We want to offer hospitals a driverless carrier for their laundry, meal and waste carts. It drives under a cart, picks it up and takes it along the floor magnets that the sites already have. We'd sell a handful at a time to single hospitals, about 40 a year, and look after them for ten years or more, so anything that wears must be easy to buy and change. Parts and labour should stay under €24,000 each.

The carts are fixed. They have 650 mm between the castors and 355 mm under a flat steel floor. That floor has two round sockets, 46 mm across and 25 deep, 528 apart across the cart. A full cart weighs up to 500 kg, with its centre of gravity up to 1 m above the ground when carried. Carts get parked up to 8 mm off their mark. Lift the castors at least 50 mm clear, in 10 s or less. Travel speed is 1.7 m/s. Because of the older lifts and their lobbies, keep the vehicle under 2.2 m long and 520 kg, and let it turn round inside a 3.5 m circle. Leave 15 mm under it for ramped door strips. It must also back out of dead ends.

It works among patients and visitors, so ISO 3691-4 applies, and I want a loaded stop within 1.5 m of seeing someone. The outside gets wiped with disinfectant every day. It should manage 4 hours of driving between charges and charge itself. If one dies in a corridor, two porters must be able to get it out of the way. We have a normal fabrication and machine shop with welding and assembly, and the usual outside suppliers for castings, mouldings, printed parts, gears, extrusions, coatings and electronics.

**Design reasoning**

**What the cart leaves us**

1. *Envelope.* The body is 608 wide, which leaves 21 mm a side between the castors. Two conical pins top out at 351.5 and four deck plates at 333. The deck rises 22 mm before it touches the cart, so a 90 mm stroke lifts the castors 68 mm.

2. *Loads.* I allow 470 kg for the vehicle, so 970 kg runs loaded. The load's centre is 584 behind the drive wheel and 547 ahead of the rear axle. If the vehicle's own mass is shared alike, the drive wheel carries 48 %, or 4.6 kN, and each load wheel 2.5 kN.

**One steered drive at the nose, two plain wheels at the tail**

3. *Layout.* The alternative is two driven wheels amidships with castors at the ends. Two hub drives of this size, 230 long each, fill 460 of the 608 mm of width. They would take the battery's place and add a second inverter and sprung castors to the cost. Three wheels always stand on the floor. With ±90° of steering the vehicle pivots about the middle of its rear axle.

4. *Traction.* A 0.7 kW motor at 3,000 rpm through 18.5:1 turns a 200 mm wheel at 162 rpm, which is 1.7 m/s. At an assumed rolling resistance of 2 %, 970 kg needs 190 N. The drive gives 370 N rated and 950 N peak. The wheel gear is rated for 700 kg against 470.

5. *Drive leg.* The wheel runs 52.5 mm beside the leg's middle, so the leg bends with 4.6 kN × 52.5 mm = 242 N m. At the cable notch 112 × 25 mm of steel is left: 21 MPa. Four M8 screws hold the leg to the steering gear. At 25 kN each the joint starts to open at 100 kN × 24 mm / 6 = 400 N m. An emergency stop shifts weight forward and brings about 285. A curve adds 52, and the brake's pull along the leg acts like another 35. That makes 372 on an assumed preload, so the screws' tightening must be proven before release.

6. *Steering.* Turning the loaded wheel on the spot takes about 0.6 × 4.6 kN × 70 mm / 4 = 48 N m. A 16 N m gearmotor and a 125:25 gear pair give 75 N m rated at 90°/s. A crossed-roller slewing bearing takes weight and tilt in 25 mm of height.

7. *Load wheels.* Each runs on two 6205 bearings on a stainless stub axle. At the root of the 25 mm journal, 2.5 kN × 21.5 mm and 0.5 kN sideways × 100 mm give 68 MPa.

**Lifting round a battery**

8. *Cranks.* The battery's blocks fill the middle up to 263 above the floor, and the deck frame starts at 288. A scissor lift cannot fold into 25 mm. Four screw spindles would fit at the corners: 5.5 kN at 15 mm/s is 82 W, or some 235 W at 35 % efficiency. But they need linking too, and they run into hard ends. Instead, two cross shafts pass just outside the battery, each with two cranks of 45 mm throw whose rollers run in slotted yokes under the deck. Both ends of the stroke are dead centres, and an overrun meets nothing.

9. *Torque.* Load and deck weigh 5.5 kN, and 5.5 kN × 45 mm = 247 N m at mid-stroke. The 110 N m gearmotor and a 4:1 gear pair give 400 N m rated, and half a turn takes 6 s. A roller chain carries half of the torque to the front shaft: 124 N m / 48.7 mm = 2.5 kN. Each strand is 58 whole pitches, so the cranks stay in phase.

10. *Deck.* The deck plates stand within 4 mm of the yokes lengthways, so at both ends of the stroke the load goes almost straight into the rollers. Four 25.4 mm posts in acetal bushes take the horizontal forces. In an emergency stop 560 kg at 1.5 m/s² push with 840 N. If only two posts carry that, each sees 420 N × 0.15 m = 63 N m at full stroke. The post's M10 screw, at 37 kN, keeps the joint closed up to about 140 N m (37 kN × (23.4² + 13²) / (8 × 23.4)).

**Energy within the mass limit**

11. *Battery.* Four 6 V AGM lead blocks of 200 Ah weigh 124 kg. Cruising takes 190 N × 1.7 m/s / 0.75 = 430 W, or 18 A, plus 4.4 A for the electronics. With 160 Ah usable that is about 7 hours. A 300 Ah set would add some 62 kg and break the 520 kg limit. Lithium would be lighter, but costs more to buy.

12. *Charging.* Two copper pads under the right sill meet contacts at a station. They are live only there, at rest and with the deck down. A fan draws gas from under the roof and blows it out below the floor: about 15 m³/h, where the formula for traction batteries in EN 62485-3 gives 0.05 × 12 cells × 10 A = 6, even if 10 A still flow at the end of the charge.

**Stopping for people**

13. *Brake and sensing.* The 8 N m spring brake acts through the wheel gear: 8 × 18.5 / 0.1 m = 1,480 N. That stops 970 kg from 1.7 m/s in 0.95 m. A safety scanner at each end looks through a slot in the cover. The foam bumpers with contact strips are a backup for creeping: from 0.3 m/s the brake needs 30 mm, plus 90 if reaction takes 0.3 s, and at the nose there is over 130 mm of foam between strip and carrier. Foam can't give all its depth, so its travel must be measured and the creeping speed set by it.

**A skin that can be wiped**

14. *Covers.* Hood, end covers and side panels are 304 sheet, laser-cut and then folded or rolled, which needs little tooling at 40 a year. Only the hood's corners and the bumpers get tools of their own. The hood's skirt slides down outside the covers.

**Cables across moving joints**

15. The traction harness rises through the slewing bearing and crosses the steering in a flat spiral on an acetal glide plate. The deck has one free loop. Feeders run along the right side member and signals mainly along the left.

**Making**
- Frame: laser-cut 304 plate and some sawn bar, TIG-welded in a fixture, then drilled and passivated.
- Deck frame: sawn 304 tube, welded on a flat table.
- Shafts, cranks, power gears and drive leg: C45, turned or milled; gears hobbed, lift teeth hardened.
- Yokes: wear steel, because the rollers run in them.
- Bearing housings and guide blocks: aluminium, turned or milled.
- Bushes, deck plates, chain shoe, encoder pinion: acetal, turned or milled.
- Mudguard: printed nylon.
- Bumpers: skinned foam, moulded round the contact strip.
- Bought: drives, wheels, bearings, chain, battery, scanners, controllers and panel fittings, all replaceable.

**Assembly and service**
1. Fit floor electrics and the lift motor into the welded frame.
2. Build the steered drive on the bench and bolt it in as one module.
3. Fit guides, lift shafts, chain and load wheels.
4. Fit end walls, scanners and battery.
5. Lower the deck frame, then add the power plate.
6. Fit end covers, side panels and hood.

With hood, reader tray and battery strap off, the battery blocks lift out through the deck frame. On a dead vehicle the brake has a hand release, a long 6 mm key winds the deck down with the right side panel off, and two pads beside the nose take lifting skates.

**Check against the brief**
- Cart opening: met on a level floor; 21 mm a side, but only 3.5 mm over the pins, so uneven floors are a weak spot: the sites' floors must be measured, and the pins shortened if need be.
- 8 mm parking error: to be tested; the pins' 23 mm tips enter a 46 mm socket up to 11.5 mm off, which leaves 3.5 mm for the vehicle's own error.
- 500 kg: to be tested with a proof load; leg and axle carry it, at 21 and 68 MPa against yields of about 300 and 200, but the leg's screws are open.
- Lift: met, 68 mm clear in 6 s.
- Speed: met forwards, 1.7 m/s; backing out has to be slower, as the stop below demands.
- Length: met, 1,975 mm. Mass: 470 kg estimated, to be weighed.
- Turning circle: met, about 3.16 m.
- Floor magnets and backing out: to be tested; there is one magnet bar, just behind the battery, and a scanner and bumper at each end.
- Wearing parts: met for wheels, bearings and chain, which are stock sizes; a failed contact strip takes its bumper with it. So we stock bumpers complete with strip and carrier, and keep the mould as long as we look after the vehicles.
- Ground clearance: met, 20 mm under the drive leg. This is room and not climbing height; from rest the wheel climbs a square edge of only about 2 mm, so we must ask the buyers for their door strips' slopes and lift sills.
- Load centre at 1 m: met in curves. The combined centre is about 0.6 m up and 134 mm inside the tipping line, so it tips at 2.2 m/s²; curves are held to 0.5. An emergency stop in one brings 0.5 × 0.97 + 1.5 × 0.23 = 0.83 towards that line.
- 4 hours' driving: about 7 estimated, to be tested.
- Charges itself: to be tested; the vehicle has pads and relay, but the station with charger and contacts isn't in the model yet.
- Stop within 1.5 m: to be tested. Braking takes 0.95 m plus reaction, and needs a grip of about 0.27, or 0.39 in reverse. A freshly mopped floor may not give that, so the test must include one, and the safety controller must hold reversing to 1 m/s, a limit still to be added. With 0.3 m for reaction, 1² / (2 × 1.2 m) = 0.42 m/s² is then enough, a grip of about 0.1.
- ISO 3691-4: to be tested.
- Disinfectant: to be tested. 304 suits most kinds; chlorine can pit it, and the bumper skin, acetal deck plates and acrylic window are in doubt too. Hospitals have to name their agents, and whatever these attack needs another material.
- Moving a dead vehicle: to be tested with two porters.
- €24,000: not costed; suppliers' prices and our hours have yet to be added up. One drive, lead blocks, stock parts and sheet work serve it.

Other weak spots: the skirt overlaps the covers by only 2 mm at full stroke; if water gets in there, cranks of 40 mm throw make that 12 mm and still lift the castors 58 mm. The lift switches stand 1.5 mm from a stainless collar on which they are sure to 2 mm; if they miss it, it must be plain steel. The chain shoe takes up only about 0.2 % of wear before the chain needs changing; how many lifts that gives is to be worked out.

Two things hold up the vehicle's release: the stop on a mopped floor, forwards and in reverse, and the tightening of the leg's screws. If the forward stop fails, the load wheels need brakes.

design.py (build123d, millimetres) builds the pieces and their assembly, and ends with product, the parts list, where each made piece names the folder of its shop programs. Its other words: bodies: what moves as one, the first standing still; joins: how the copies of a body hold; joints: a tree, each at 0 in the pose drawn; loops: pins that close a linkage; couples: gears, screws, belts and cables; rolls: how it runs on the floor; order: each copy with the way it comes from, and how far; show: about six seconds of the product at work; along: threaded on before the wire is fixed; carries: the load of its use; yearly: how many are made in a year; spec: the ratings, loads, sizes and flows of such a product; drives: what moves each axis; tools: tool points with their payload; unit: two parts of one bought reducer or screw; harnesses: wires and cables with their ends, holds and runs, cut to length. Part 1 of 5:

FILE: design.py
"""Under-ride vehicle for hospital carts: steered hub drive, two load wheels, crank-lifted deck. The nose points to -y."""

import math
from collections import defaultdict, namedtuple
from contextlib import contextmanager

from build123d import *


X, Y, Z = Vector(1, 0, 0), Vector(0, 1, 0), Vector(0, 0, 1)
SIDES = (-1, 1)
ON_BASE = (Align.CENTER, Align.CENTER, Align.MIN)

# Outside. Hood, band, covers and floor share the centres of their four corners.
LENGTH, WIDTH, HEIGHT, CLEARANCE = 1975, 608, 351.5, 30
CORNER_X, CORNER_Y = 168, 707
HOOD_R, HOOD_EDGE, HOOD_T, HOOD_Z, DECK_Z = 133, 12, 1.9, 230, 328
HOOD_SEAM = 110  # the corners are welded in along this radius and ground flush
FILLER_L = 180  # so much of each long skirt is folded apart and welded in with the corners, and the rest fits the brake
HOOD_H = DECK_Z - HOOD_Z
BAND_T, BAND_H, BAND_SPLIT, BAND_GAP = 2.66, 31, 129, 0.5
BAND_SIDE_SCREWS, BAND_END_SCREWS, BAND_TIP_SCREW = (-700, -350, 0, 350, 700), (-110, 0, 110), 142
COVER_R, COVER_T, COVER_Z, COVER_TOP, COVER_LEG = 126, 1.52, 33.5, 322, 362  # the covers stay inside the skirt over the whole stroke
COVER_X, COVER_Y = CORNER_X + COVER_R, CORNER_Y + COVER_R
SLOT_Z, SLOT_H, SLOT_END = 154, 34, 738
SIGHT_HOLE_D, SIGHT_HOLE_ANGLE, SIGHT_HOLE_Z = 11, 20, 121
SILL_SCREW_Z, TOP_SCREW_Z, TOP_SCREW_HOLE = 49, 275, 7  # the wide hole leaves a land under the countersink in thin sheet
LIP_L, LIP_W, LIP_Z, LIP_ANGLE, PANEL_END_TOP = 686, 12, 310, 15, 290  # a side panel's lip and sloping shoulders lead the skirt down
SWEEP = ((700, 230), (632, 214), (577, 172), (504, 87), (441, 48), (364, 36.52))  # arc, straight, arc of a side panel's end
LOAD_Y, DECK_X, PLATE_PITCH = 36, 264, 730
PLATE_YS = (LOAD_Y - PLATE_PITCH / 2, LOAD_Y + PLATE_PITCH / 2)
PLATE_L, PLATE_W, PLATE_T, PLATE_BEVEL, PLATE_SCREWS = 120, 43, 5, 2, 96
PIN_D, PIN_TOP_D, PIN_RIM, PIN_THREAD, PIN_SHANK = 44, 28, 8, 10, 40
PIN_H = HEIGHT - DECK_Z
WINDOW_L, WINDOW_W, WINDOW_LAP, WINDOW_FLANGE, WINDOW_PLAY = 260, 28, 8, 2, 0.6
WINDOW_LAND, WINDOW_BOND = 1.5, 0.5  # a land bears on the hood and keeps a line of elastic MS-polymer glue, which lets the acrylic grow
AERIAL_Y, AERIAL_D, AERIAL_H, AERIAL_SEAL, BARREL_D = -672, 37, 7, 2, 16
SEAL_SQUEEZE, LEAD_IN_L, LEAD_IN_ANGLE = 0.3, 0.9, 20  # ISO 3601-2 lead-in under the hood's hole, which comes down over the aerial's O-ring
AERIAL_HOLE = AERIAL_D + 2 * (AERIAL_SEAL - SEAL_SQUEEZE)
BUMPER_BACK, BUMPER_R, BUMPER_EDGE, BUMPER_TOP, BUMPER_NOSE_TOP, BUMPER_DRAFT = 742, 140, 12, 106, 90, 3
PANEL_Z, PANEL_HOLE = 201, 22.3  # IEC 60947-5-1 mounting hole
LAMP_X, STOP_X, KEY_X, KEYPAD_X, KNOB_X = 148, -98, -47, 20, 98  # the black knob caps the pendant's socket at the nose, and turns the isolator at the tail
KEYPAD_W, KEYPAD_H, KEY_PITCH, KEYPAD_STUDS = 82, 54, 26, 60
SONAR_X, SONAR_Z = 118, 119
EDGE_BREAK = 0.3  # on the cut edges that a hand meets

# Welded frame
FLOOR_Z, FLOOR_T, FLOOR_R, DRIVE_HOLE_R = 35, 7.94, 124, 112
FLOOR_TOP = FLOOR_Z + FLOOR_T
RAIL_X, RAIL_T, RAIL_Y, RAIL_TOP = 222, 7.94, 698, 267  # the side members end 1 short of the end ribs' faces, on which the scanner plates seat
RAIL_OUT = RAIL_X + RAIL_T
WEB_T, RIB_Y, END_RIB_Y, RIB_Z, RIB_TOP = 9.53, 520, 694.3, 230, 284
RIB_W, TOP_SCREW_YS = COVER_X - COVER_T - RAIL_OUT, (-END_RIB_Y, -RIB_Y, 0, RIB_Y, END_RIB_Y)
LUG_Y, LUG_W, LUG_H = 463, 32, 20
STAY_X, STAY_POST, STAY_TOP, STAY_SCREW_Z = 123, (720, 750), 245, 237
TONGUE_X, TONGUE_W, TONGUE_L = 110, 40, 6  # the floor plate's tongues carry the bumpers
TOW_Y, TOW_SLOT, SLING_D, SLING_HOLES = 806, (60, 20), 22, ((-410, 240), (600, 240))
JACK_PAD, JACK_PAD_T = 52, 4.76  # two lifting skates under these pads raise the drive wheel, and a dead vehicle rolls on its unbraked load wheels
VENT_AT, VENT_D, VENT_WALL, VENT_L = (-172, -388), 50.8, 3.175, 248  # the battery's gas is drawn from under the hood's roof and blown out below the floor
VENT_BORE = VENT_D - 2 * VENT_WALL
FAN_W, FAN_H, FAN_SCREWS, FAN_FLANGE_W, FAN_FLANGE_T = 50, 15, 40, 56, 4.76
SEAT_BAR, SEAT_SCREWS, SEAT_DOWEL = 19.05, (-95, 0, 95), 50
SEAT_X = RAIL_X - SEAT_BAR / 2
SHEET_T, BEND_R = 2.28, 2.5
WALL_Y, WALL_X, WALL_TOP, WALL_FOOT, WALL_FOOT_X, WALL_SCREWS = 758, (-155, 275), 176, 32, (-155, 200), (-135, 20, 180)
WALL_SCREW_Y = WALL_Y + 20
SHELF_W, SHELF_D, GROMMET_HOLE, GROMMET_X, GROMMET_Z = 206, 78, 16, 104, 72
CARRIER_T, CARRIER_Z, CARRIER_H, CARRIER_WRAP = 4.76, 38, 54, 70  # it wraps so many degrees round each corner
CARRIER_SCREW_XS, CARRIER_SCREW_ANGLE, CARRIER_SCREW_Z = (-150, -50, 50, 150), 62, 76
STRIP_END, STRIP_H, STRIP_T, STRIP_SKIN, STRIP_Z, STRIP_LEAD_X, STRIP_LEAD_Y, STRIP_HOLE = 775, 24, 8, 8, 62, 85, 827, 14
FORK_XS, FORK_W, FORK_H, FORK_GRIP, STRIP_PIN_D = (45, 135, 195, 250), 14, 32, 6, 3  # blades of the bumper's mould that hold the strip
PANEL_FOOT, PANEL_FOOT_L, PANEL_PINS, PANEL_PIN_X = 28, 680, (-300, 60, 300), 278

# Running gear
WHEEL_D, TYRE_T, DRIVE_W, LOAD_W = 200, 15, 70, 45
AXLE_Z = WHEEL_D / 2
STEER_Y, REAR_Y, WHEEL_X, STEER_RANGE = -548, 583, 245, 90
LEG_X, LEG_T, LEG_R, LEG_CHAMFER = 40, 25, 80, 0.5
CONTACT_X, CONTACT_PITCH, PAD_D, PAD_FACE_D, PAD_T, PAD_L = 256, 120, 40, 26, 6.5, 34  # the pads clear a sill of 20
BLOCK_L, BLOCK_W, BLOCK_H, BLOCK_RAMP, BLOCK_BOSS_D, BLOCK_BOSS_H, BLOCK_SCREWS, PAD_SEAT = 176, 48, 8, 4, 26, 14, 50, 2.5

# Steering and hub drive
LEG_BORE, LEG_NOTCH_W, LEG_NOTCH_H, LEG_SCREWS, LEG_DOWELS = 66, 48, 26, (-71, -45, 45, 71), (-58, 58)
DIAMOND_D, DIAMOND_LAND, DIAMOND_W = 5.98, 1, 4  # a round dowel locates the gear on the leg; this head clocks it, and takes up 0.06 either way in the holes' distance
GEAR_PIN_DEPTHS = (11, 9.5)  # the drill's cone stands 0.3 over the diamond pin's tip and keeps it in the leg
GUARD_R, GUARD_T, GUARD_CHEEK, GUARD_DROP, GUARD_EAR_T, GUARD_SCREWS = 105, 2.5, 39, 64, 5, ((-72, 90), (72, 90))
HUB_PCD, WHEEL_PCD, MOTOR_PCD, BRAKE_PCD, HUB_D, HUB_FACE, HUB_RATIO = 86, 80, 134, 84, 110, 17, 18.5
MOTOR_D, MOTOR_L, BRAKE_D, BRAKE_L = 110, 98, 98, 32
STEER_M, STEER_TEETH, STEER_PINION_TEETH, GEAR_Z, GEAR_T, GEAR_BORE, GEAR_BOSS_D, GEAR_BOSS = 2, 125, 25, 220, 20, 78, 146, 3.5
GEAR_SLOT_W, GEAR_SLOT_R = 28, 72  # way for the traction harness
STEER_CENTRES = STEER_M * (STEER_TEETH + STEER_PINION_TEETH) / 2
SLEW_BORE, SLEW_D, SLEW_H, SLEW_INNER_PCD, SLEW_OUTER_PCD = 90, 210, 25, 112, 187
BRIDGE_T, BRIDGE_W, BRIDGE_BORE, RECESS = 12.7, 230, 154, 1.5  # recesses centre the slewing bearing and the motor pillars
SLEW_Z = RAIL_TOP + RECESS - SLEW_H
BRIDGE_TOP = RAIL_TOP + BRIDGE_T
STOP_R, STOP_D, STOP_ANGLE, STOP_SWING = 113, 10, 315, 98  # the pin meets a screw 3 degrees past the steering range
PILLAR_Y, PILLAR_D, PILLAR_H, STEER_PLATE_T, STEER_MOTOR_PCD, ENCODER_PCD = 48, 25, 54, 7.94, 50, 28
STEER_MOTOR_SPIGOT, ENCODER_SPIGOT = 32, 16
STEER_PLATE_Z = RAIL_TOP - PILLAR_H - STEER_PLATE_T
ENCODER_ANGLE = 13 * 360 / STEER_TEETH
PINION_T, PINION_HUB_D, PINION_HUB_L, STEER_SHAFT_D = 22, 30, 12, 14
ENCODER_SHAFT_D, ENCODER_SHAFT_L, ENCODER_HUB_L, ENCODER_PINION_T, ENCODER_GAP = 10, 20, 8, 10, 0.8  # hub down, the pinion sits on the encoder's stock shaft
# The traction harness crosses the steering in a flat spiral, from a clamp on the slewing ring to one on the bridge.
CLAMP_L, CLAMP_W, CLAMP_H, CLAMP_BORE, CLAMP_SCREWS, CLAMP_SEAT = 42, 30, 33, 15, 26, 26  # DIN 3015-1, group 2
RING_CLAMP, BRIDGE_CLAMP = (0, -54), (145, -90)
CLAMP_BAR_L, CLAMP_BAR_IN, CLAMP_BAR_OUT, CLAMP_BAR_T = 80, 33, 73, 15.88
GLIDE_X, GLIDE_Y, GLIDE_T, GLIDE_R, GLIDE_BORE = (-120, 190), (-35, 190), 8, 100, 164
GLIDE_SCREWS = ((-104, -22), (-100, 100), (170, -22), (170, 100))

# Load wheel axles
AXLE_D, AXLE_NECK_D, AXLE_FLANGE_D, AXLE_FLANGE_T, AXLE_PCD = 25, 32, 75, 12, 56
WHEEL_BEARING, WHEEL_SPACER_L, TRACK_R = (25, 52, 15), 8, 70
AXLE_NECK_L, AXLE_JOURNAL_L = WHEEL_X + 1 - RAIL_X, 2 * WHEEL_BEARING[2] + WHEEL_SPACER_L - 0.5
CAP_D, CAP_T = 37, 6
SEAT_TIGHT = 0.02  # N7 seat of a ball bearing

# Lift
THROW, SHAFT_Z, SHAFT_D, SHAFT_BAR, SHOULDER_X, SHAFT_END = 45, 200, 30, 34.925, 160, 252.5
CHAIN_PITCH, CHAIN_ROLLER, CHAIN_STRAND, SPROCKET_TEETH, SPROCKET_T = 12.7, 8.51, 58, 24, 7.2  # ISO 606 08B-1
SPROCKET_L, SPROCKET_HUB_D = 28, 70  # the stock sprocket, clamped between two spacers
SHAFT_PITCH = CHAIN_STRAND * CHAIN_PITCH  # whole links in each strand keep the four cranks in phase
SHAFT_YS = (LOAD_Y - SHAFT_PITCH / 2, LOAD_Y + SHAFT_PITCH / 2)
LIFT_BEARING, LIFT_HUB_L, LIFT_HUB_D, NOSE_D = (30, 62, 16), 50, 52, 40
HOUSING_D, HOUSING_SPIGOT, HOUSING_SPIGOT_L, HOUSING_PCD, HOUSING_ANGLES = 113, 72, 7.5, 97, (-90, -30, 30, 90)
# The right bearing locates each shaft. The left one slides in a plain bore and takes up 2.5 either way in the welded frame's width.
HOUSING_T, FLOATING_T = 17, 14
CIRCLIP_T, CIRCLIP_GROOVE_D, CIRCLIP_GROOVE_W = 2, 65, 2.15  # DIN 472 for a 62 mm bore
CRANK_X, CRANK_T, CRANK_R, CRANK_TIP_R, ROLLER_D, ROLLER_W, ROLLER_SHANK = 234, 25, 27, 17, 32, 14, 11
KEY_W, KEY_H, KEY_SEAT, HUB_KEY_L, CRANK_KEY_L = 8, 7, 4, 45, 18  # DIN 6885 for a 30 mm shaft
LIFT_M, LIFT_TEETH, LIFT_PINION_TEETH, LIFT_GEAR_T, LIFT_PINION_T, LIFT_MOTOR_SHAFT_D = 2.5, 72, 18, 25, 28, 20
LIFT_CENTRES, LIFT_MOTOR_ANGLE = LIFT_M * (LIFT_TEETH + LIFT_PINION_TEETH) / 2 + 0.4, 35  # opened by the welding fixture's tolerance
LIFT_MOTOR_Y = SHAFT_YS[1] + LIFT_CENTRES * math.sin(math.radians(LIFT_MOTOR_ANGLE))
LIFT_MOTOR_Z = SHAFT_Z - LIFT_CENTRES * math.cos(math.radians(LIFT_MOTOR_ANGLE))
LIFT_MOTOR_X, LIFT_MOTOR_PCD, LIFT_MOTOR_SPIGOT, LIFT_PLATE_W, LIFT_PINION_X, PINION_HOLE, DRIVER_HOLE = 165, 85, 56, 108, 178.5, 54, 12
LIFT_MOTOR_L, WINDING_HEX, WINDING_HOLE = 310, 6, 16  # with the right side panel off, a long key in the motor's tail winds a dead lift down
SPROCKET_R = CHAIN_PITCH / 2 / math.sin(math.pi / SPROCKET_TEETH)
SHOE_Y, SHOE_L, SHOE_H, SHOE_W, SHOE_DROP, SHOE_SCREWS, SHOE_TRAVEL = 106, 100, 30, 38, 8, 60, 40
SHOE_RELIEF = 5  # counterbore for the plain shanks of the shoe's screws
SHOE_TOP = SHAFT_Z - SPROCKET_R - 8  # at its lowest, where a new chain sags onto it
GUIDE_PITCH, GUIDE_Z, GUIDE_H, GUIDE_L, GUIDE_NOSE, GUIDE_SCREWS = 420, 200, 50, 76, 23, (56, 28)
GUIDE_YS = (LOAD_Y - GUIDE_PITCH / 2, LOAD_Y + GUIDE_PITCH / 2)
POST_D, POST_L, BUSH_D, BUSH_FLANGE_D, BUSH_FLANGE_T, COLLAR_D = 25.4, 180, 32, 52, 3, 44
BUSH_SCREWS, BUSH_PLAY, POST_HOLE = ((0, -21), (0, 21)), 0.6, 13  # each post is tightened in its bush at half stroke, and may then lean 0.4 degrees
POST_WASHER_D, POST_WASHER_BORE, POST_WASHER_T = 22, 10.5, 4.76  # bridges that hole, and spreads the screw's 37 kN to 150 MPa on the beam
LIFT_SWITCH_ZS = (102, 102 + 2 * THROW)
LIFT_SWITCH_GAP = 1.5  # from each switch's face to the stainless stop collar
BEAM, BEAM_WALL, BEAM_L, CROSS_H, CROSS_WALL, TUBE_R = 38.1, 6.35, 1460, 25.4, 3.175, 7
BEAM_TOP = DECK_Z - HOOD_T
BEAM_Z = BEAM_TOP - BEAM
CROSS_L, CROSS_YS = 2 * DECK_X - BEAM, (-710, *SHAFT_YS, 710)
YOKE_X, YOKE_T, YOKE_RIM, YOKE_NECK, YOKE_PLAY, YOKE_SCREWS = 268.5, 12.7, 18, 80, 0.3, (-28, 28)
YOKE_SLOT = (2 * THROW + ROLLER_D + 8, ROLLER_D + YOKE_PLAY)  # the cranks can turn right round
YOKE_Z = SHAFT_Z - THROW - YOKE_PLAY / 2
AERIAL_LUG_R = 28
TRAY_Y, TRAY_W, TRAY_D, TRAY_T, TRAY_SCREWS, TRAY_LUG = -24, CROSS_L - 4, 260, 6.35, (466, 210), (50, 30)
TRAY_TOP = BEAM_Z + TRAY_T

# Electrics
CELL_L, CELL_W, CELL_H, CELL_GAP = 306, 168, 220, 6  # the bays take blocks that are 2 over size and have swollen
POLE_PITCH, POLE_D, POLE_H, POLE_FUSE_H = 230, 22, 5, 14
BAY_L, BAY_W, KERB_T, KERB_H = CELL_L + CELL_GAP, CELL_W + CELL_GAP, 6.35, 25.4
WELL_L, WELL_W = 2 * BAY_L + KERB_T, 2 * BAY_W + KERB_T
STRAP_W, STRAP_T, STRAP_SCREWS, STRAP_PAD_T, STRAP_SQUEEZE = 64, 9.53, 40, 6.35, 2
STRAP_HOLES = [(s * STRAP_SCREWS / 2, t * (WELL_L + WEB_T) / 2) for s in SIDES for t in SIDES]
BULKHEAD_H = CELL_H + STRAP_PAD_T - STRAP_SQUEEZE
SCANNER_X, SCANNER_Y, SCANNER_Z, SCANNER_W, SCANNER_H = -209, -763, 132, 102, 152
SCANNER_BACK = END_RIB_Y + 1.5 * WEB_T
SCANNER_SCREWS, SCANNER_PLATE_SCREWS = ((-175, 200), (-175, 265), (-208, 232)), ((-274, 200), (-274, 255))
MAGNET_Y, MAGNET_L, MAGNET_W, MAGNET_SCREWS, MAGNET_PLUG_X = 388, 290, 36, 316, -70
POWER_Y, POWER_W, POWER_D, POWER_T, STAND_D, STAND_H = 552, 350, 250, 6.35, 15.875, 128
POWER_TOP = FLOOR_TOP + STAND_H + POWER_T
STANDS, POWER_WINDOW = [(x, y) for x in (-160, 160) for y in (535, 665)], (6, 566, 112, 92)
DUCT_X, DUCT_W, DUCT_H, DUCT_Y, DUCT_L, DUCT_SCREWS = 202, 36, 36, 60, 680, (-325, 0, 290)
CHARGE_HOLE = (STEER_Y, 82)
ISOLATOR_W, ISOLATOR_H, ISOLATOR_BACK = 2 * (STAY_X - KNOB_X) - WEB_T, 44, 57
ISOLATOR_SCREWS, SPINDLE_W, SPINDLE_TOP, KNOB_SEAT = ((-10, -16), (10, -42)), 8, 20, 23
SOUNDER_X, SOUNDER_Z, SOUNDER_D, SOUNDER_H, SOUNDER_SCREWS, SOUNDER_EAR_T = -40, 108, 42, 16, 50, 2
STUD_Z, STUD_PITCH, FUSE_PITCH, LINK_PITCH, LINK_W, LINK_T = 45, 18, 44, 32, 14, 3.04
BOARD_T, SPACER_H = 1.6, 10
NODE_SIZE, NODE_Y, HUB_SIZE, HUB_AT = (200, 70), 717, (180, 80), (-55, 578)
NODE_HOLES = [(x, y) for x in (-95, 0, 95) for y in (-29, 29)]
HUB_HOLES = [(x, y) for x in (-85, 0, 85) for y in (-35, 35)]
CAN = ["CANH", "CANL"]
SHARED_LINES = [*CAN, "ENABLE", "TEST1", "TEST2"]
SAFE_LINES, WHEEL_LINES = ["STOP1", "STOP2", "BUMP1", "BUMP2", "OSSD1", "OSSD2", "SA1"], ["SA2", "SB1", "SB2"]
HOLD_LINES, BRAKE_LINES = ["HOLD1", "HOLD2"], ["BRAKE_P", "BRAKE_N"]
FRONT_LINES, REAR_LINES = ["F_" + net for net in SAFE_LINES], ["R_" + net for net in SAFE_LINES]
PANEL_LINES = {"left_lamp": ["+24V", "LAMP_L"], "stop": ["TEST1", "STOP1", "TEST2", "STOP2"], "key": ["KEY_IN", "KEY_OUT"], "keypad": ["+24V", "GND", *CAN],
               "right_lamp": ["+24V", "LAMP_R"], "pendant": ["+24V", "GND", *CAN, "TEST1", "HOLD1", "TEST2", "HOLD2"]}
# Upright headers, with the net of each pin. Apart from the two sonars', no two on a board take the same plug.
Plug = namedtuple("Plug", "label x y nets family", defaults=("Micro-Fit",))
NODE_PLUGS = {
    "J1": Plug("TRUNK", -60, 21, ["+24V", "GND", "KEY_IN", "KEY_OUT", *SHARED_LINES, *SAFE_LINES, *HOLD_LINES, *BRAKE_LINES, *WHEEL_LINES, None]),
    "J2": Plug("PANEL", -30, -25, sum(PANEL_LINES.values(), [])),
    "J3": Plug("SONAR L", -80, -22, ["+24V", "GND", "NEAR_L"], "XA"),
    "J4": Plug("SONAR R", 80, -22, ["+24V", "GND", "NEAR_R"], "XA"),
    "J5": Plug("BUMPER", 80, 4, ["TEST1", "BUMP1", "TEST2", "BUMP2"]),
    "J6": Plug("SCANNER", -72, -3, ["+24V", "GND", "OSSD1", "OSSD2", "WARN", None, None, None]),
    "J7": Plug("DRIVE", 50, 22, [*CAN, "ENABLE", "GND", "+24V", None]),
    "J8": Plug("SENSOR A", 22, 25, ["+24V", "GND", "SA1", "SA2"], "XA"),
    "J9": Plug("SENSOR B", 76, 27, ["+24V", "GND", "SB1", "SB2", None], "XA"),
    "J11": Plug("BRAKE", 65, 12, BRAKE_LINES),
    "J12": Plug("SOUNDER", -63, -24, ["+24V", "SOUND"], "XA"),
}
HUB_PLUGS = {
    "J1": Plug("BATTERY", 78, -20, ["LOGIC", "GND"]),
    "J2": Plug("FRONT", -42, -4, ["FRONT_24V", "GND", "KEY_24V", "KEY_LINK", *SHARED_LINES, *FRONT_LINES, *HOLD_LINES, *BRAKE_LINES]),
    "J3": Plug("REAR", 50, 24, ["REAR_24V", "GND", "KEY_LINK", "KEY_ON", *SHARED_LINES, *REAR_LINES, *[None] * 4, *WHEEL_LINES, None]),
    "J4": Plug("SAFE IN", -27, 24, [*FRONT_LINES, *HOLD_LINES, *REAR_LINES, *WHEEL_LINES, "DOWN", "UP", "FAN"]),
    "J5": Plug("SAFE OUT", -66, 24, ["SAFE_24V", "GND", "BRAKE_24V", *SHARED_LINES, "COIL1", "OPEN1", "COIL2", "OPEN2", "COIL3", "OPEN3", *BRAKE_LINES]),
    "J6": Plug("COMPUTER", 14, 3, ["PC_24V", "GND", *CAN, "DOWN", "UP"]),
    "J7": Plug("CONTACTORS", 46, 0, ["SAFE_24V", "GND", "COIL1", "OPEN1", "SAFE_24V", "GND", "COIL2", "OPEN2"]),
    "J8": Plug("READER", -18, -32, ["AUX_24V", "GND", *CAN], "XA"),
    "J9": Plug("MAGNETS", -40, -32, ["AUX_24V", "GND", *CAN, None], "XA"),
    "J10": Plug("LIFT", -65, -32, ["AUX_24V", "GND", "DOWN", "AUX_24V", "GND", "UP"], "XA"),
    "J11": Plug("CONVERTER", 78, -2, ["+24V", "KEY_ON", "LOGIC", "GND"]),
    "J12": Plug("CHARGING", -74, -14, ["SAFE_24V", "GND", "COIL3", "OPEN3", "AUX_24V", "GND", "FAN"], "XA"),
}
HUB_FEED_W = 3  # track from the battery plug to the converter's
Unit = namedtuple("Unit", "x y w d h diagonal", defaults=(1,))  # a housed module: its place, its size over the foot flanges, which lie along y, and its screws' diagonal
FLOOR_UNITS = {
    "Traction inverter": Unit(172, -668, 80, 160, 50, -1),
    "Steering controller": Unit(142, -446, 70, 104, 30),
    "Charge relay": Unit(105, -342, 70, 92, 40),
    "Safety controller": Unit(-92, 670, 100, 90, 50),
    "Vehicle computer": Unit(35, 688, 120, 110, 42),
    "Logic converter": Unit(85, 578, 70, 90, 30),
    "Gyro": Unit(160, 712, 44, 64, 24),
}
POWER_UNITS = {
    "Main fuse block": Unit(-91, 594, 70, 154, STUD_Z - 3),
    "Drive fuse block": Unit(103, 594, 70, 154, STUD_Z - 3),
    "Lift controller": Unit(115, 472, 100, 80, 30),
    "Battery socket": Unit(-72, 472, 76, 80, 28),
}
DECK_UNITS = {"Cart reader": Unit(0, LOAD_Y, 270, 80, 22), "Radio": Unit(40, LOAD_Y - 115, 100, 80, 22)}
BUS_Y = POWER_UNITS["Main fuse block"].y + FUSE_PITCH + STUD_PITCH / 2
CONTACTOR_XS, CONTACTOR_POLES, CONTACTOR_FEET = (-22, 34), 24, ((-14, -24), (14, 24))
SADDLE_SCREWS = ((-7, -7), (7, 7))
RAIL_SADDLE, TRAY_SADDLE = (-120, 120), (-198, -142)  # screwed tie saddles at both ends of the deck's cable loop
FOOT_T, FOOT_W, STUD_L, LUG_T = 3, 12, 11, 1.5

# ISO 261 pitches, ISO 273 clearance holes, and screw heads as diameter, height, key
PITCH = {3: 0.5, 4: 0.7, 5: 0.8, 6: 1, 8: 1.25, 10: 1.5}
CLEAR = {3: 3.4, 4: 4.5, 5: 5.5, 6: 6.6, 8: 9, 10: 11}
CAP_HEADS = {3: (5.5, 3, 2.5), 4: (7, 4, 3), 5: (8.5, 5, 4), 6: (10, 6, 5), 8: (13, 8, 6), 10: (16, 10, 8)}
BUTTON_HEADS = {4: (7.6, 2.2, 2.5), 5: (9.5, 2.75, 3), 6: (10.5, 3.3, 4), 10: (17.5, 5.5, 6)}
SUNK_HEAD, SUNK_KEYS = 2.24, {3: 2, 4: 2.5, 5: 3, 6: 4, 8: 5}  # ISO 10642 head, in diameters


def polar(r, angle):
    return r * math.cos(math.radians(angle)), r * math.sin(math.radians(angle))


def bolt_circle(pcd, count, start=0):
    return [polar(pcd / 2, start + k * 360 / count) for k in range(count)]


def grid(w, h):
    return [(a * w / 2, b * h / 2) for a in SIDES for b in SIDES]


def round_corner(side, angle, r, z):
    """A spot so many degrees round a corner of the end cover, and the way out there."""
    out = Vector(*polar(1, side * angle - 90))
    return Vector(side * CORNER_X, 0, z) + out * r, out


def carrier_screws(r):
    return [(Vector(x, -r, CARRIER_SCREW_Z), -Y) for x in CARRIER_SCREW_XS] + [round_corner(s, CARRIER_SCREW_ANGLE, r, CARRIER_SCREW_Z) for s in SIDES]


def feet(unit):
    """The two screw holes of a housed module, diagonally opposite."""
    return [(unit.x + s * unit.diagonal * (unit.w / 2 - 8), unit.y + s * (unit.d - FOOT_W) / 2) for s in SIDES]


Drilled = namedtuple("Drilled", "at along d depth pitch blind sink reamed", defaults=(0, False, 0, False))


def tapped(at, along, d, depth, blind=False, pitch=0):
    return Drilled(Vector(at), along, d, depth, pitch or PITCH[d], blind)


def sunk(at, along, d, depth):
    return Drilled(Vector(at), along, CLEAR[d], depth, sink=SUNK_HEAD * d)


def plain(at, along, d, depth):
    return Drilled(Vector(at), along, d, depth)


def reamed(at, along, d, depth, blind=False):
    return Drilled(Vector(at), along, d, depth, blind=blind, reamed=True)


def deburred(hole):
    return hole._replace(sink=hole.d + 2 * EDGE_BREAK)


def saddle_holes(spot, normal, along, depth, blind=False):
    return [tapped(Vector(spot) + along * u + normal.cross(along) * v, -normal, 3, depth, blind) for u, v in SADDLE_SCREWS]


def pilot(hole):
    """Diameter and full depth of the drill that goes before a tap or reamer."""
    d = round(hole.d - hole.pitch + 0.01, 1) if hole.pitch else hole.d - 0.2 * hole.reamed
    return d, hole.depth + (3 * hole.pitch + hole.reamed / 2) * hole.blind


def side_member_holes(side):
    out, inward = (RAIL_T, -Z) if side > 0 else (0, Z)
    holes = [tapped((REAR_Y + u, AXLE_Z + v, out), inward, 8, RAIL_T) for u, v in bolt_circle(AXLE_PCD, 4, 45)]
    holes += [sunk((y + u, SHAFT_Z + v, out), inward, 8, RAIL_T) for y in SHAFT_YS for u, v in (polar(HOUSING_PCD / 2, a - 90) for a in HOUSING_ANGLES)]
    sensors = [(REAR_Y + TRACK_R, AXLE_Z)] + [(GUIDE_YS[1], z) for z in LIFT_SWITCH_ZS if side < 0]
    if side < 0:
        holes += saddle_holes((*RAIL_SADDLE, RAIL_T), Z, X, RAIL_T)
    return holes + [tapped((y, z, out), inward, 12, RAIL_T, pitch=1) for y, z in sensors]


PLATE_SCREW_YS = [y + s * PLATE_SCREWS / 2 for y in PLATE_YS for s in SIDES]
BAND_OUT_X, BAND_OUT_Y = CORNER_X + HOOD_R + BAND_T, CORNER_Y + HOOD_R + BAND_T
LONG_BAND_SCREWS = [(Vector(BAND_OUT_X, y, BAND_H / 2), -X) for y in BAND_SIDE_SCREWS] + [(Vector(BAND_TIP_SCREW, s * BAND_OUT_Y, BAND_H / 2), -s * Y) for s in SIDES]
SHORT_BAND_SCREWS = [(Vector(x, -BAND_OUT_Y, BAND_H / 2), Y) for x in BAND_END_SCREWS]
BAND_SCREWS = [(p.rotate(Axis.Z, a), way.rotate(Axis.Z, a)) for a in (0, 180) for p, way in LONG_BAND_SCREWS + SHORT_BAND_SCREWS]
SKIRT_SCREWS = [(p.rotate(Axis.Z, a), way.rotate(Axis.Z, a)) for a in (0, 180) for p, way in LONG_BAND_SCREWS[1:] + SHORT_BAND_SCREWS]
SOUNDER_HOLES = bolt_circle(SOUNDER_SCREWS, 2, 45)
LEG_H, LEG_MID, GUIDE_BACK = GEAR_Z - AXLE_Z, LEG_X + LEG_T / 2, DECK_X - RAIL_OUT
ENCODER_AT = polar(STEER_CENTRES, ENCODER_ANGLE)
STOP_SCREWS = [polar(STOP_R, STOP_ANGLE + s * STOP_SWING) for s in SIDES]
SLEW_SCREWS, CLAMP_BAR_SCREWS = bolt_circle(SLEW_INNER_PCD, 6, 30), [polar(SLEW_INNER_PCD / 2, s * 30 - 90) for s in SIDES]
PILLARS, LIFT_MOTOR_SCREWS = [(STEER_CENTRES, s * PILLAR_Y) for s in SIDES], bolt_circle(LIFT_MOTOR_PCD, 4, 45)


def deck_beam_holes(side):
    holes = [tapped((0, y, BEAM / 2), -Z, 6, BEAM_WALL) for y in PLATE_SCREW_YS] + [tapped((0, LOAD_Y, BEAM / 2), -Z, PIN_THREAD, BEAM)]
    hung = [(0, y, POST_WASHER_D + 1, POST_HOLE) for y in GUIDE_YS] + [(side * (YOKE_X - DECK_X), y + u, 11, CLEAR[6]) for y in SHAFT_YS for u in YOKE_SCREWS]
    return holes + [plain((x, y, s * BEAM / 2), -s * Z, d, BEAM_WALL) for x, y, head, shank in hung for s, d in ((1, head), (-1, shank))]


# Holes that are drilled in a jig, in each piece's own coordinates
HOLES = {
    "floor_plate": [deburred(tapped((x, y, 0), Z, d, FLOOR_T)) for d, spots in (
        (5, [spot for unit in FLOOR_UNITS.values() for spot in feet(unit)]),
        (5, [(s * x, -s * WALL_SCREW_Y) for s in SIDES for x in WALL_SCREWS]),
        (6, STANDS),
        (5, [(s * DUCT_X, DUCT_Y + y) for s in SIDES for y in DUCT_SCREWS]),
        (5, [(s * MAGNET_SCREWS / 2, MAGNET_Y) for s in SIDES]),
        (6, [(CONTACT_X, STEER_Y + s * BLOCK_SCREWS / 2) for s in SIDES]),
        (3, [(HUB_AT[0] + x, HUB_AT[1] + y) for x, y in HUB_HOLES])) for x, y in spots]
    + [deburred(reamed((s * PANEL_PIN_X, s * y, 0), Z, 6, FLOOR_T)) for s in SIDES for y in PANEL_PINS],
    "left_side_member": side_member_holes(-1),
    "right_side_member": side_member_holes(1),
    "rib": [tapped((RIB_W, TOP_SCREW_Z - RIB_Z, WEB_T / 2), -X, 4, 12, True)],
    "end_rib": [tapped((RIB_W, TOP_SCREW_Z - FLOOR_TOP, WEB_T / 2), -X, 4, 12, True)]
    + [tapped((-x - RAIL_OUT, z - FLOOR_TOP, WEB_T), -Z, 6, WEB_T) for x, z in SCANNER_PLATE_SCREWS],
    "middle_rib": [tapped((RIB_W + COVER_T, TOP_SCREW_Z - FLOOR_TOP, WEB_T / 2), -X, 4, 12, True)._replace(sink=TOP_SCREW_HOLE)],
    "side_panel": [sunk((COVER_T, y, TOP_SCREW_Z), -X, 4, COVER_T)._replace(d=TOP_SCREW_HOLE) for y in TOP_SCREW_YS],
    "fan_flange": [tapped((*spot, FAN_FLANGE_T), -Z, 3, FAN_FLANGE_T) for spot in grid(FAN_SCREWS, FAN_SCREWS)],
    "sill_lug": [tapped((0, SILL_SCREW_Z - FLOOR_TOP, WEB_T), -Z, 6, WEB_T)],
    "panel_stay": [tapped((COVER_T - COVER_Y, STAY_SCREW_Z, WEB_T / 2), X, 4, 12, True)]
    + [sunk((-COVER_Y - z, PANEL_Z + y, WEB_T), -Z, 6, WEB_T) for y, z in ISOLATOR_SCREWS],
    "bumper_carrier": [tapped(spot, -out, 5, CARRIER_T + 0.1) for spot, out in carrier_screws(COVER_R + CARRIER_T)],
    "bulkhead": [tapped((s * STRAP_SCREWS / 2, BULKHEAD_H, WEB_T / 2), -Y, 6, 14, True) for s in SIDES],
    "lift_motor_plate": [sunk((*spot, 0), Z, 8, WEB_T) for spot in LIFT_MOTOR_SCREWS],
    "seat_bar": [tapped((0, y, SEAT_BAR / 2), -Z, 8, SEAT_BAR) for y in SEAT_SCREWS] + [reamed((0, SEAT_DOWEL, SEAT_BAR / 2), -Z, 8, 12, True)],
    "bridge": [reamed((s * SEAT_X, SEAT_DOWEL, BRIDGE_T), -Z, 8, BRIDGE_T) for s in SIDES] + [tapped((*spot, BRIDGE_T), -Z, STOP_D, BRIDGE_T) for spot in STOP_SCREWS]
    + [tapped((BRIDGE_CLAMP[0] + s * CLAMP_SCREWS / 2, BRIDGE_CLAMP[1], BRIDGE_T), -Z, 6, BRIDGE_T) for s in SIDES] + [tapped((*spot, BRIDGE_T), -Z, 5, BRIDGE_T) for spot in GLIDE_SCREWS]
    + [tapped((*polar(STOP_R, STOP_ANGLE), BRIDGE_T), -Z, 12, BRIDGE_T, pitch=1)],
    "glide_plate": [sunk((*spot, GLIDE_T), -Z, 5, GLIDE_T) for spot in GLIDE_SCREWS],
    "clamp_bar": [sunk((*spot, CLAMP_BAR_T), -Z, 8, CLAMP_BAR_T) for spot in CLAMP_BAR_SCREWS]
    + [tapped((0, RING_CLAMP[1] + s * CLAMP_SCREWS / 2, CLAMP_BAR_T), -Z, 6, CLAMP_BAR_T) for s in SIDES],
    "steering_plate": [tapped((*spot, STEER_PLATE_T), -Z, 8, STEER_PLATE_T) for spot in PILLARS]
    + [sunk((STEER_CENTRES + u, v, STEER_PLATE_T), -Z, 5, STEER_PLATE_T) for u, v in bolt_circle(STEER_MOTOR_PCD, 4, 45)]
    + [sunk((ENCODER_AT[0] + u, ENCODER_AT[1] + v, STEER_PLATE_T), -Z, 3, STEER_PLATE_T) for u, v in bolt_circle(ENCODER_PCD, 3)],
    "steering_gear": [tapped((x, y, GEAR_T + GEAR_BOSS), -Z, 8, GEAR_T + GEAR_BOSS) for x, y in SLEW_SCREWS + CLAMP_BAR_SCREWS]
    + [reamed((*polar(STOP_R, STOP_ANGLE), GEAR_T), -Z, STOP_D, 12, True)] + [reamed((-LEG_MID, y, 0), Z, 6, depth, True) for y, depth in zip(LEG_DOWELS, GEAR_PIN_DEPTHS)]
    + [plain((-LEG_MID, y, 0), Z, CLEAR[8], GEAR_T + GEAR_BOSS) for y in LEG_SCREWS],
    "drive_leg": [tapped((u, LEG_H, LEG_T / 2), -Y, 8, 18, True) for u in LEG_SCREWS] + [reamed((u, LEG_H, LEG_T / 2), -Y, 6, 10, True) for u in LEG_DOWELS]
    + [tapped((*spot, 0), Z, 5, 9, True) for spot in GUARD_SCREWS],
    "steering_pinion": [tapped((0, PINION_HUB_D / 2, PINION_T + PINION_HUB_L / 2), -Y, 5, PINION_HUB_D / 2 - 4)],
    "encoder_pinion": [tapped((0, PINION_HUB_D / 2, ENCODER_HUB_L / 2), -Y, 4, PINION_HUB_D / 2 - 4)],
    "lift_pinion": [tapped((0, 18, LIFT_PINION_T + 5), -Y, 5, 11)],
    "stub_axle": [plain((x, y, 0), Z, CLEAR[8], AXLE_FLANGE_T) for x, y in bolt_circle(AXLE_PCD, 4, 45)] + [tapped((0, 0, AXLE_FLANGE_T + AXLE_NECK_L + AXLE_JOURNAL_L), -Z, 8, 18, True)],
    "bearing_housing": [tapped((*polar(HOUSING_PCD / 2, a), 0), Z, 8, HOUSING_T) for a in HOUSING_ANGLES],
    "floating_housing": [tapped((*polar(HOUSING_PCD / 2, a), 0), Z, 8, FLOATING_T) for a in HOUSING_ANGLES],
    "lift_shaft": [tapped((0, 0, s * SHAFT_END), -s * Z, 8, 18, True) for s in SIDES],
    "guide_block": [tapped((-GUIDE_BACK, u, GUIDE_H / 2 + v), X, 8, 16, True) for u, v in grid(*GUIDE_SCREWS)] + [tapped((*spot, GUIDE_H), -Z, 4, 10, True) for spot in BUSH_SCREWS],
    "guide_bush": [plain((*spot, 0), Z, CLEAR[4], BUSH_FLANGE_T) for spot in BUSH_SCREWS],
    "deck_pin": [Drilled(Vector(0, PIN_D / 2, PIN_RIM / 2), -Y, 4, 6, blind=True)],  # for a pin spanner
    "guide_post": [tapped((0, 0, 0), Z, 10, 24, True), tapped((0, 0, POST_L), -Z, 10, 24, True)],
    "stand": [tapped((0, 0, 0), Z, 6, 14, True), tapped((0, 0, STAND_H), -Z, 6, 14, True)],
    "left_deck_beam": deck_beam_holes(-1),
    "right_deck_beam": deck_beam_holes(1),
    "yoke": [tapped((u, BEAM_Z - YOKE_Z, YOKE_T / 2), -Y, 6, 12, True) for u in YOKE_SCREWS],
    "reader_tray": [tapped((x, y, TRAY_T), -Z, 5, TRAY_T) for unit in DECK_UNITS.values() for x, y in feet(unit)] + saddle_holes((*TRAY_SADDLE, TRAY_T), Z, -Y, TRAY_T),
    "battery_strap": [plain((*spot, STRAP_T), -Z, CLEAR[6], STRAP_T) for spot in STRAP_HOLES],
    "tray_lug": [tapped((0, 0, WEB_T), -Z, 6, WEB_T)],
    "power_plate": [tapped((x, y - POWER_Y, POWER_T), -Z, 5, POWER_T) for x, y in
                    [spot for unit in POWER_UNITS.values() for spot in feet(unit)] + [(x + u, BUS_Y + v) for x in CONTACTOR_XS for u, v in CONTACTOR_FEET]],
    "end_wall": [plain((x, WALL_Y - NODE_Y + y, WALL_TOP - FLOOR_TOP), -Z, CLEAR[3], SHEET_T) for x, y in NODE_HOLES]
    + [tapped((SOUNDER_X + u, 0, SOUNDER_Z - FLOOR_TOP + v), Y, 3, SHEET_T) for u, v in SOUNDER_HOLES],
    "hood": [tapped(p + way * BAND_T, way, 3, HOOD_T) for p, way in SKIRT_SCREWS],
    "hood_filler": [tapped((HOOD_R, CORNER_Y + BAND_SIDE_SCREWS[0], BAND_H / 2), -X, 3, HOOD_T)],
    "long_band": [sunk(p, way, 3, BAND_T) for p, way in LONG_BAND_SCREWS],
    "short_band": [sunk((x, 0, BAND_T), -Z, 3, BAND_T) for x in BAND_END_SCREWS],
    "contact_pad": [tapped((0, 0, PAD_L), -Z, 6, 13, True)],
}

# Turned pieces: outside and bore as (diameter, length) steps from z = 0
Turned = namedtuple("Turned", "outside bore start chamfer", defaults=((), 0, 0.5))
JOURNAL = (SHAFT_D - 0.02, SHAFT_END - SHOULDER_X)
BEARING_X = SHOULDER_X + LIFT_HUB_L
CRANK_SPACER_L = CRANK_X - BEARING_X - LIFT_BEARING[2]
SPROCKET_X = SHOULDER_X + CRANK_SPACER_L
CHAIN_X, SPROCKET_SPACER_L = SPROCKET_X + SPROCKET_L - SPROCKET_T / 2, BEARING_X - SPROCKET_X - SPROCKET_L
HOUSING_MOUTH = BEARING_X - RAIL_X + HOUSING_T
HOUSING_SEAT, HOUSING_NOSE = HOUSING_MOUTH + LIFT_BEARING[2], (HOUSING_SPIGOT - 0.3, HOUSING_SPIGOT_L)
LIFT_GEAR_HUB = LIFT_HUB_L - LIFT_GEAR_T - 5
PINION_D = STEER_M * (STEER_PINION_TEETH + 2)
TURNED = {
    "stub_axle": Turned([(AXLE_FLANGE_D, AXLE_FLANGE_T), (AXLE_NECK_D, AXLE_NECK_L), (AXLE_D, AXLE_JOURNAL_L)]),
    "wheel_spacer": Turned([(AXLE_NECK_D, WHEEL_SPACER_L)], [(AXLE_D + 0.2, WHEEL_SPACER_L)]),
    "lift_shaft": Turned([JOURNAL, (SHAFT_BAR, 2 * SHOULDER_X), JOURNAL], start=-SHAFT_END),  # the end screw clamps hub, inner ring and crank
    "shaft_sleeve": Turned([(NOSE_D, LIFT_HUB_L)], [(SHAFT_D + 0.2, LIFT_HUB_L)]),
    "crank_spacer": Turned([(NOSE_D, CRANK_SPACER_L)], [(SHAFT_D + 0.2, CRANK_SPACER_L)]),
    "sprocket_spacer": Turned([(NOSE_D, SPROCKET_SPACER_L)], [(SHAFT_D + 0.2, SPROCKET_SPACER_L)]),
    "bearing_housing": Turned([(HOUSING_D, HOUSING_T), HOUSING_NOSE], [(LIFT_BEARING[1], HOUSING_SEAT), (54, HOUSING_T + HOUSING_SPIGOT_L - HOUSING_SEAT)]),
    "floating_housing": Turned([(HOUSING_D, FLOATING_T), HOUSING_NOSE], [(LIFT_BEARING[1], FLOATING_T + HOUSING_SPIGOT_L)]),
    "guide_bush": Turned([(BUSH_FLANGE_D, BUSH_FLANGE_T), (BUSH_D - 0.05, GUIDE_H)], [(POST_D + BUSH_PLAY, BUSH_FLANGE_T + GUIDE_H)]),
    "motor_pillar": Turned([(PILLAR_D - 0.05, PILLAR_H + 2 * RECESS)], [(CLEAR[8], PILLAR_H + 2 * RECESS)]),
    "steering_gear": Turned([(STEER_M * (STEER_TEETH + 2), GEAR_T), (GEAR_BOSS_D, GEAR_BOSS), (SLEW_BORE - 0.04, 4)], [(GEAR_BORE, GEAR_T + GEAR_BOSS + 4)]),
    "steering_pinion": Turned([(PINION_D, PINION_T), (PINION_HUB_D, PINION_HUB_L)], [(STEER_SHAFT_D, PINION_T + PINION_HUB_L)]),
    "encoder_pinion": Turned([(PINION_HUB_D, ENCODER_HUB_L), (PINION_D, ENCODER_PINION_T)], [(ENCODER_SHAFT_D, ENCODER_HUB_L + ENCODER_PINION_T)]),
    "lift_gear": Turned([(LIFT_HUB_D, LIFT_GEAR_HUB), (LIFT_M * (LIFT_TEETH + 2), LIFT_GEAR_T), (NOSE_D, LIFT_HUB_L - LIFT_GEAR_HUB - LIFT_GEAR_T)], [(SHAFT_D, LIFT_HUB_L)]),
    "lift_pinion": Turned([(LIFT_M * (LIFT_PINION_TEETH + 2), LIFT_PINION_T), (36, 10)], [(LIFT_MOTOR_SHAFT_D, LIFT_PINION_T + 10)]),
}
Teeth = namedtuple("Teeth", "module count start width")
TEETH = {
    "steering_gear": Teeth(STEER_M, STEER_TEETH, 0, GEAR_T),
    "steering_pinion": Teeth(STEER_M, STEER_PINION_TEETH, 0, PINION_T),
    "encoder_pinion": Teeth(STEER_M, STEER_PINION_TEETH, ENCODER_HUB_L, ENCODER_PINION_T),
    "lift_gear": Teeth(LIFT_M, LIFT_TEETH, LIFT_GEAR_HUB, LIFT_GEAR_T),
    "lift_pinion": Teeth(LIFT_M, LIFT_PINION_TEETH, 0, LIFT_PINION_T),
}
BACKLASH = 0.1
# DIN 6885 hub keyways: width, and depth from the axis
KEYWAYS = {"steering_pinion": (5, 9.3), "lift_pinion": (6, 12.8), "lift_gear": (KEY_W, 18.3), "crank": (KEY_W, 18.3)}


# Features that many pieces share


def at(x, y, z, axis=Z, x_dir=None):
    """A place whose own z points along axis."""
    return Location(Plane((x, y, z), x_dir=x_dir or (Y if abs(axis.X) > 0.9 else X), z_dir=axis))


def rod(d, z0, z1, spots=((0, 0),), mode=Mode.ADD):
    with Locations(*[(x, y, z0) for x, y in spots]):
        Cylinder(d / 2, z1 - z0, align=ON_BASE, mode=mode)


def bore(d, z0, z1, spots=((0, 0),)):
    rod(d, z0, z1, spots, Mode.SUBTRACT)


def block(w, d, z0, z1, spots=((0, 0),), mode=Mode.ADD):
    with Locations(*[(x, y, z0) for x, y in spots]):
        Box(w, d, z1 - z0, align=ON_BASE, mode=mode)


def cross_holes(d, axis, spots, reach=12):
    with Locations(*[at(*spot, axis) for spot in spots]):
        Cylinder(d / 2, reach, mode=Mode.SUBTRACT)


def hexagon(across, z0, z1, mode=Mode.ADD):
    with BuildSketch(Plane.XY.offset(z0)) as flats:
        RegularPolygon(across / 2, 6, major_radius=False)
    extrude(flats.sketch, amount=z1 - z0, mode=mode)


def drill(name):
    """Cuts a piece's jig-drilled holes; threads stand at their major diameter."""
    tools = []
    for hole in HOLES.get(name, ()):
        r, (core, deep) = hole.d / 2, pilot(hole)
        mouth = [(0, 0), (hole.sink / 2, 0), (r, hole.sink / 2 - r)] if hole.sink else [(0, 0), (r, 0)]
        floor = [(core / 2, hole.depth), (core / 2, deep), (0, deep + 0.3 * core)] if hole.blind else [(0, hole.depth)]
        section = Face(Wire.make_polygon([(u, 0, v) for u, v in mouth + [(r, hole.depth)] + floor]))
        tools.append(at(*hole.at, hole.along) * Solid.revolve(section, 360, Axis.Z))
    if tools:
        add(tools, mode=Mode.SUBTRACT)

def stepped(steps, edge, way, z=0):
    """(radius, z) along a stepped outside (way 1) or bore (way -1), each projecting edge chamfered."""
    points = []
    for k, (d, length) in enumerate(steps):
        r = d / 2
        first = k == 0 or way * (d - steps[k - 1][0]) > 0
        last = k == len(steps) - 1 or way * (d - steps[k + 1][0]) > 0
        points += [(r - way * edge, z), (r, z + edge)] if first else [(r, z)]
        z += length
        points += [(r, z - edge), (r - way * edge, z)] if last else [(r, z)]
    return points


def profile(name):
    piece = TURNED[name]
    return stepped(piece.outside, piece.chamfer, 1, piece.start), stepped(piece.bore, piece.chamfer, -1, piece.start)


def turn(outside, inside=()):
    inside = inside or [(0, outside[0][1]), (0, outside[-1][1])]
    with BuildSketch(Plane.XZ) as section:
        Polygon(*outside, *reversed(inside), align=None)
    revolve(section.sketch, Axis.Z)


def cut_teeth(name):
    """Involute gaps, 20 degrees, with a tooth on +x."""
    m, count, start, width = TEETH[name]
    pitch_r, pressure = m * count / 2, math.radians(20)
    base, root, tip = pitch_r * math.cos(pressure), pitch_r - 1.25 * m, pitch_r + 1.1 * m

    def half_gap(r):
        roll = math.acos(min(base / r, 1))
        return math.degrees((math.pi * m / 2 + BACKLASH) / (2 * pitch_r) + math.tan(roll) - roll - math.tan(pressure) + pressure)

    foot = max(base, root)
    radii = [foot + (tip - foot) * (k / 4) ** 1.5 for k in range(5)]
    with BuildSketch() as gap:
        with BuildLine():
            for s in SIDES:
                Spline(*[polar(r, s * half_gap(r)) for r in radii])
                if foot > root:
                    Line(polar(root, s * half_gap(root)), polar(foot, s * half_gap(foot)))
            ThreePointArc(polar(root, -half_gap(root)), (root, 0), polar(root, half_gap(root)))
            Polyline(polar(tip, -half_gap(tip)), (tip + m, 0), polar(tip, half_gap(tip)))
        make_face()
    with BuildSketch(Plane.XY.offset(start)) as gaps:
        with PolarLocations(0, count, 180 / count):
            add(gap.sketch)
    extrude(gaps.sketch, amount=width, dir=Z, mode=Mode.SUBTRACT)


def cut_keyway(name, length):
    width, depth = KEYWAYS[name]
    block(depth, width, 0, length, [(depth / 2, 0)], Mode.SUBTRACT)


def plan(r, z=0):
    """The vehicle's outline with corners of radius r."""
    with BuildSketch(Plane.XY.offset(z)) as outline:
        RectangleRounded(2 * (CORNER_X + r), 2 * (CORNER_Y + r), r)
    return outline.sketch


def folded(plane, corners, t, r):
    """Section of a sheet with square bends: corners run along one face, and the metal lies to their left."""
    points = [Vector(*c) for c in corners]
    ways = [(b - a).normalized() for a, b in zip(points, points[1:])]
    lefts = [Z.cross(w) * t for w in ways]
    other = [points[0] + lefts[0], *(p + a + b for p, a, b in zip(points[1:], lefts, lefts[1:])), points[-1] + lefts[-1]]
    with BuildSketch(plane) as section:
        Polygon(*points, *reversed(other), align=None)
        for k in range(1, len(points) - 1):
            outer, inner = (points[k], other[k]) if ways[k - 1].cross(ways[k]).Z > 0 else (other[k], points[k])
            fillet(section.vertices().sort_by_distance(inner)[0], r)
            fillet(section.vertices().sort_by_distance(outer)[0], r + t)
    return section.sketch


# Skin


def hood_form(inset, z0):
    with BuildPart() as form:
        extrude(plan(HOOD_R - inset, z0), amount=HOOD_H - inset - z0)
        fillet(form.edges().group_by(Axis.Z)[-1], HOOD_EDGE - inset)
    return form.part


HOOD_PIERCINGS = [(CLEAR[6], s * DECK_X, y) for s in SIDES for y in PLATE_SCREW_YS] + [(CLEAR[PIN_THREAD], s * DECK_X, LOAD_Y) for s in SIDES]
SEAL_BORE = [(AERIAL_HOLE / 2 + LEAD_IN_L * math.tan(math.radians(LEAD_IN_ANGLE)), HOOD_H - HOOD_T), (AERIAL_HOLE / 2, HOOD_H - HOOD_T + LEAD_IN_L), (AERIAL_HOLE / 2, HOOD_H)]


def hood_cross(reach):
    """The hood's top with its four flanges, which reach so far beyond the corner centres."""
    with BuildSketch() as cross:
        add(plan(HOOD_SEAM))
        Rectangle(2 * CORNER_X, 2 * (CORNER_Y + reach))
        with PolarLocations(0, 2), Locations((0, CORNER_Y)):
            Rectangle(CORNER_X + reach, 2 * CORNER_Y - FILLER_L, align=(Align.MIN, Align.MAX))
    return cross.sketch


def window_opening():
    with BuildSketch() as opening:
        with Locations((0, LOAD_Y)):
            SlotOverall(WINDOW_L + WINDOW_PLAY, WINDOW_W + WINDOW_PLAY)
    return opening.sketch


def seal_bore():
    with BuildPart() as hollow:
        turn(SEAL_BORE)
    return hollow.part


def make_hood():
    with BuildPart() as hood:
        add(hood_form(0, 0))
        add(hood_form(HOOD_T, -1), mode=Mode.SUBTRACT)
        chamfer(hood.edges().group_by(Axis.Z)[0], EDGE_BREAK)
        extrude(hood_cross(2 * HOOD_R), amount=HOOD_H, mode=Mode.INTERSECT)
        with BuildSketch(Plane.XY.offset(HOOD_H)):
            for d, x, y in HOOD_PIERCINGS:
                with Locations((x, y)):
                    Circle(d / 2)
        extrude(amount=-HOOD_T, mode=Mode.SUBTRACT)
        with BuildSketch(Plane.XY.offset(HOOD_H)):
            add(window_opening())
        extrude(amount=-HOOD_T, mode=Mode.SUBTRACT)
        chamfer(hood.edges(Select.LAST).group_by(Axis.Z)[-1], EDGE_BREAK)
        with Locations((0, AERIAL_Y)):
            add(seal_bore(), mode=Mode.SUBTRACT)
        drill("hood")
    return hood.part


def corner_form(inset, z0):
    with BuildPart() as form:
        rod(2 * (HOOD_R - inset), z0, HOOD_H - inset)
        fillet(form.edges().sort_by(Axis.Z)[-1], HOOD_EDGE - inset)
    return form.part


def make_hood_corner():
    with BuildPart() as corner:
        add(corner_form(0, 0))
        add(corner_form(HOOD_T, -1), mode=Mode.SUBTRACT)
        chamfer(corner.edges().group_by(Axis.Z)[0], EDGE_BREAK)
        bore(2 * HOOD_SEAM, 0, HOOD_H)
        Box(HOOD_R, HOOD_R, HOOD_H, align=Align.MIN, mode=Mode.INTERSECT)
    return corner.part


def make_hood_filler():
    """The origin is the centre of the corner that it adjoins."""
    with BuildPart() as filler:
        extrude(folded(Plane.XZ, [(HOOD_R, 0), (HOOD_R, HOOD_H), (HOOD_SEAM, HOOD_H)], HOOD_T, HOOD_EDGE - HOOD_T), amount=FILLER_L, dir=Y)
        chamfer(filler.edges().group_by(Axis.Z)[0].filter_by(Axis.Y), EDGE_BREAK)
        drill("hood_filler")
    return filler.part


def make_long_band():
    tip = BAND_SPLIT + BAND_GAP
    with BuildPart() as band:
        extrude(folded(Plane.XY, [(tip, -BAND_OUT_Y), (BAND_OUT_X, -BAND_OUT_Y), (BAND_OUT_X, BAND_OUT_Y), (tip, BAND_OUT_Y)], BAND_T, HOOD_R), amount=BAND_H)
        outside = [face for face in band.faces().filter_by(Axis.Z, reverse=True) if face.normal_at().dot(face.center()) > 0]
        chamfer([edge for face in outside for edge in face.edges().filter_by(Plane.XY)], EDGE_BREAK)
        drill("long_band")
    return band.part


def make_short_band():
    with BuildPart() as band:
        block(2 * BAND_SPLIT, BAND_H, 0, BAND_T)
        drill("short_band")
    return band.part


def make_deck_plate():
    with BuildPart() as plate:
        block(PLATE_L, PLATE_W, 0, PLATE_T)
        chamfer(plate.edges().group_by(Axis.Z)[-1].filter_by(Axis.Y), PLATE_BEVEL)
        with Locations(*[(s * PLATE_SCREWS / 2, 0, PLATE_T) for s in SIDES]):
            CounterSinkHole(CLEAR[6] / 2, SUNK_HEAD * 3, counter_sink_angle=90)
    return plate.part


PIN_RELIEF_D, PIN_RELIEF_L = 7.8, 2.5
PIN_PROFILE = [(PIN_THREAD / 2 - 1, -PIN_SHANK), (PIN_THREAD / 2, 1 - PIN_SHANK), (PIN_THREAD / 2, 0), (PIN_D / 2 - 0.5, 0), (PIN_D / 2, 0.5),
               (PIN_D / 2, PIN_RIM), (PIN_TOP_D / 2, PIN_H - 1.5), (PIN_TOP_D / 2 - 2.5, PIN_H)]


def make_deck_pin():
    with BuildPart() as pin:
        turn(PIN_PROFILE)
        with BuildSketch():
            Circle(PIN_THREAD)
            Circle(PIN_RELIEF_D / 2, mode=Mode.SUBTRACT)
        extrude(amount=-PIN_RELIEF_L, mode=Mode.SUBTRACT)
        drill("deck_pin")
    return pin.part


def make_reader_window():
    with BuildPart() as window:
        with BuildSketch():
            SlotOverall(WINDOW_L, WINDOW_W)
        extrude(amount=HOOD_T)
        with BuildSketch():
            SlotOverall(WINDOW_L + 2 * WINDOW_LAND, WINDOW_W + 2 * WINDOW_LAND)
        extrude(amount=-WINDOW_BOND)
        with BuildSketch(Plane.XY.offset(-WINDOW_BOND)):  # bonding flange under the hood
            SlotOverall(WINDOW_L + 2 * WINDOW_LAP, WINDOW_W + 2 * WINDOW_LAP)
        extrude(amount=-WINDOW_FLANGE)
    return window.part


COVER_FACE_HOLES = (
    [(PANEL_HOLE, x, PANEL_Z) for x in (-LAMP_X, STOP_X, KEY_X, KEYPAD_X, KNOB_X, LAMP_X)]
    + [(CLEAR[4], KEYPAD_X + s * KEYPAD_STUDS / 2, PANEL_Z) for s in SIDES]
    + [(BARREL_D + 0.5, s * SONAR_X, SONAR_Z) for s in SIDES] + [(CLEAR[4], s * STAY_X, STAY_SCREW_Z) for s in SIDES]
    + [(CLEAR[5], x, CARRIER_SCREW_Z) for x in CARRIER_SCREW_XS] + [(STRIP_HOLE, STRIP_LEAD_X, STRIP_Z)])
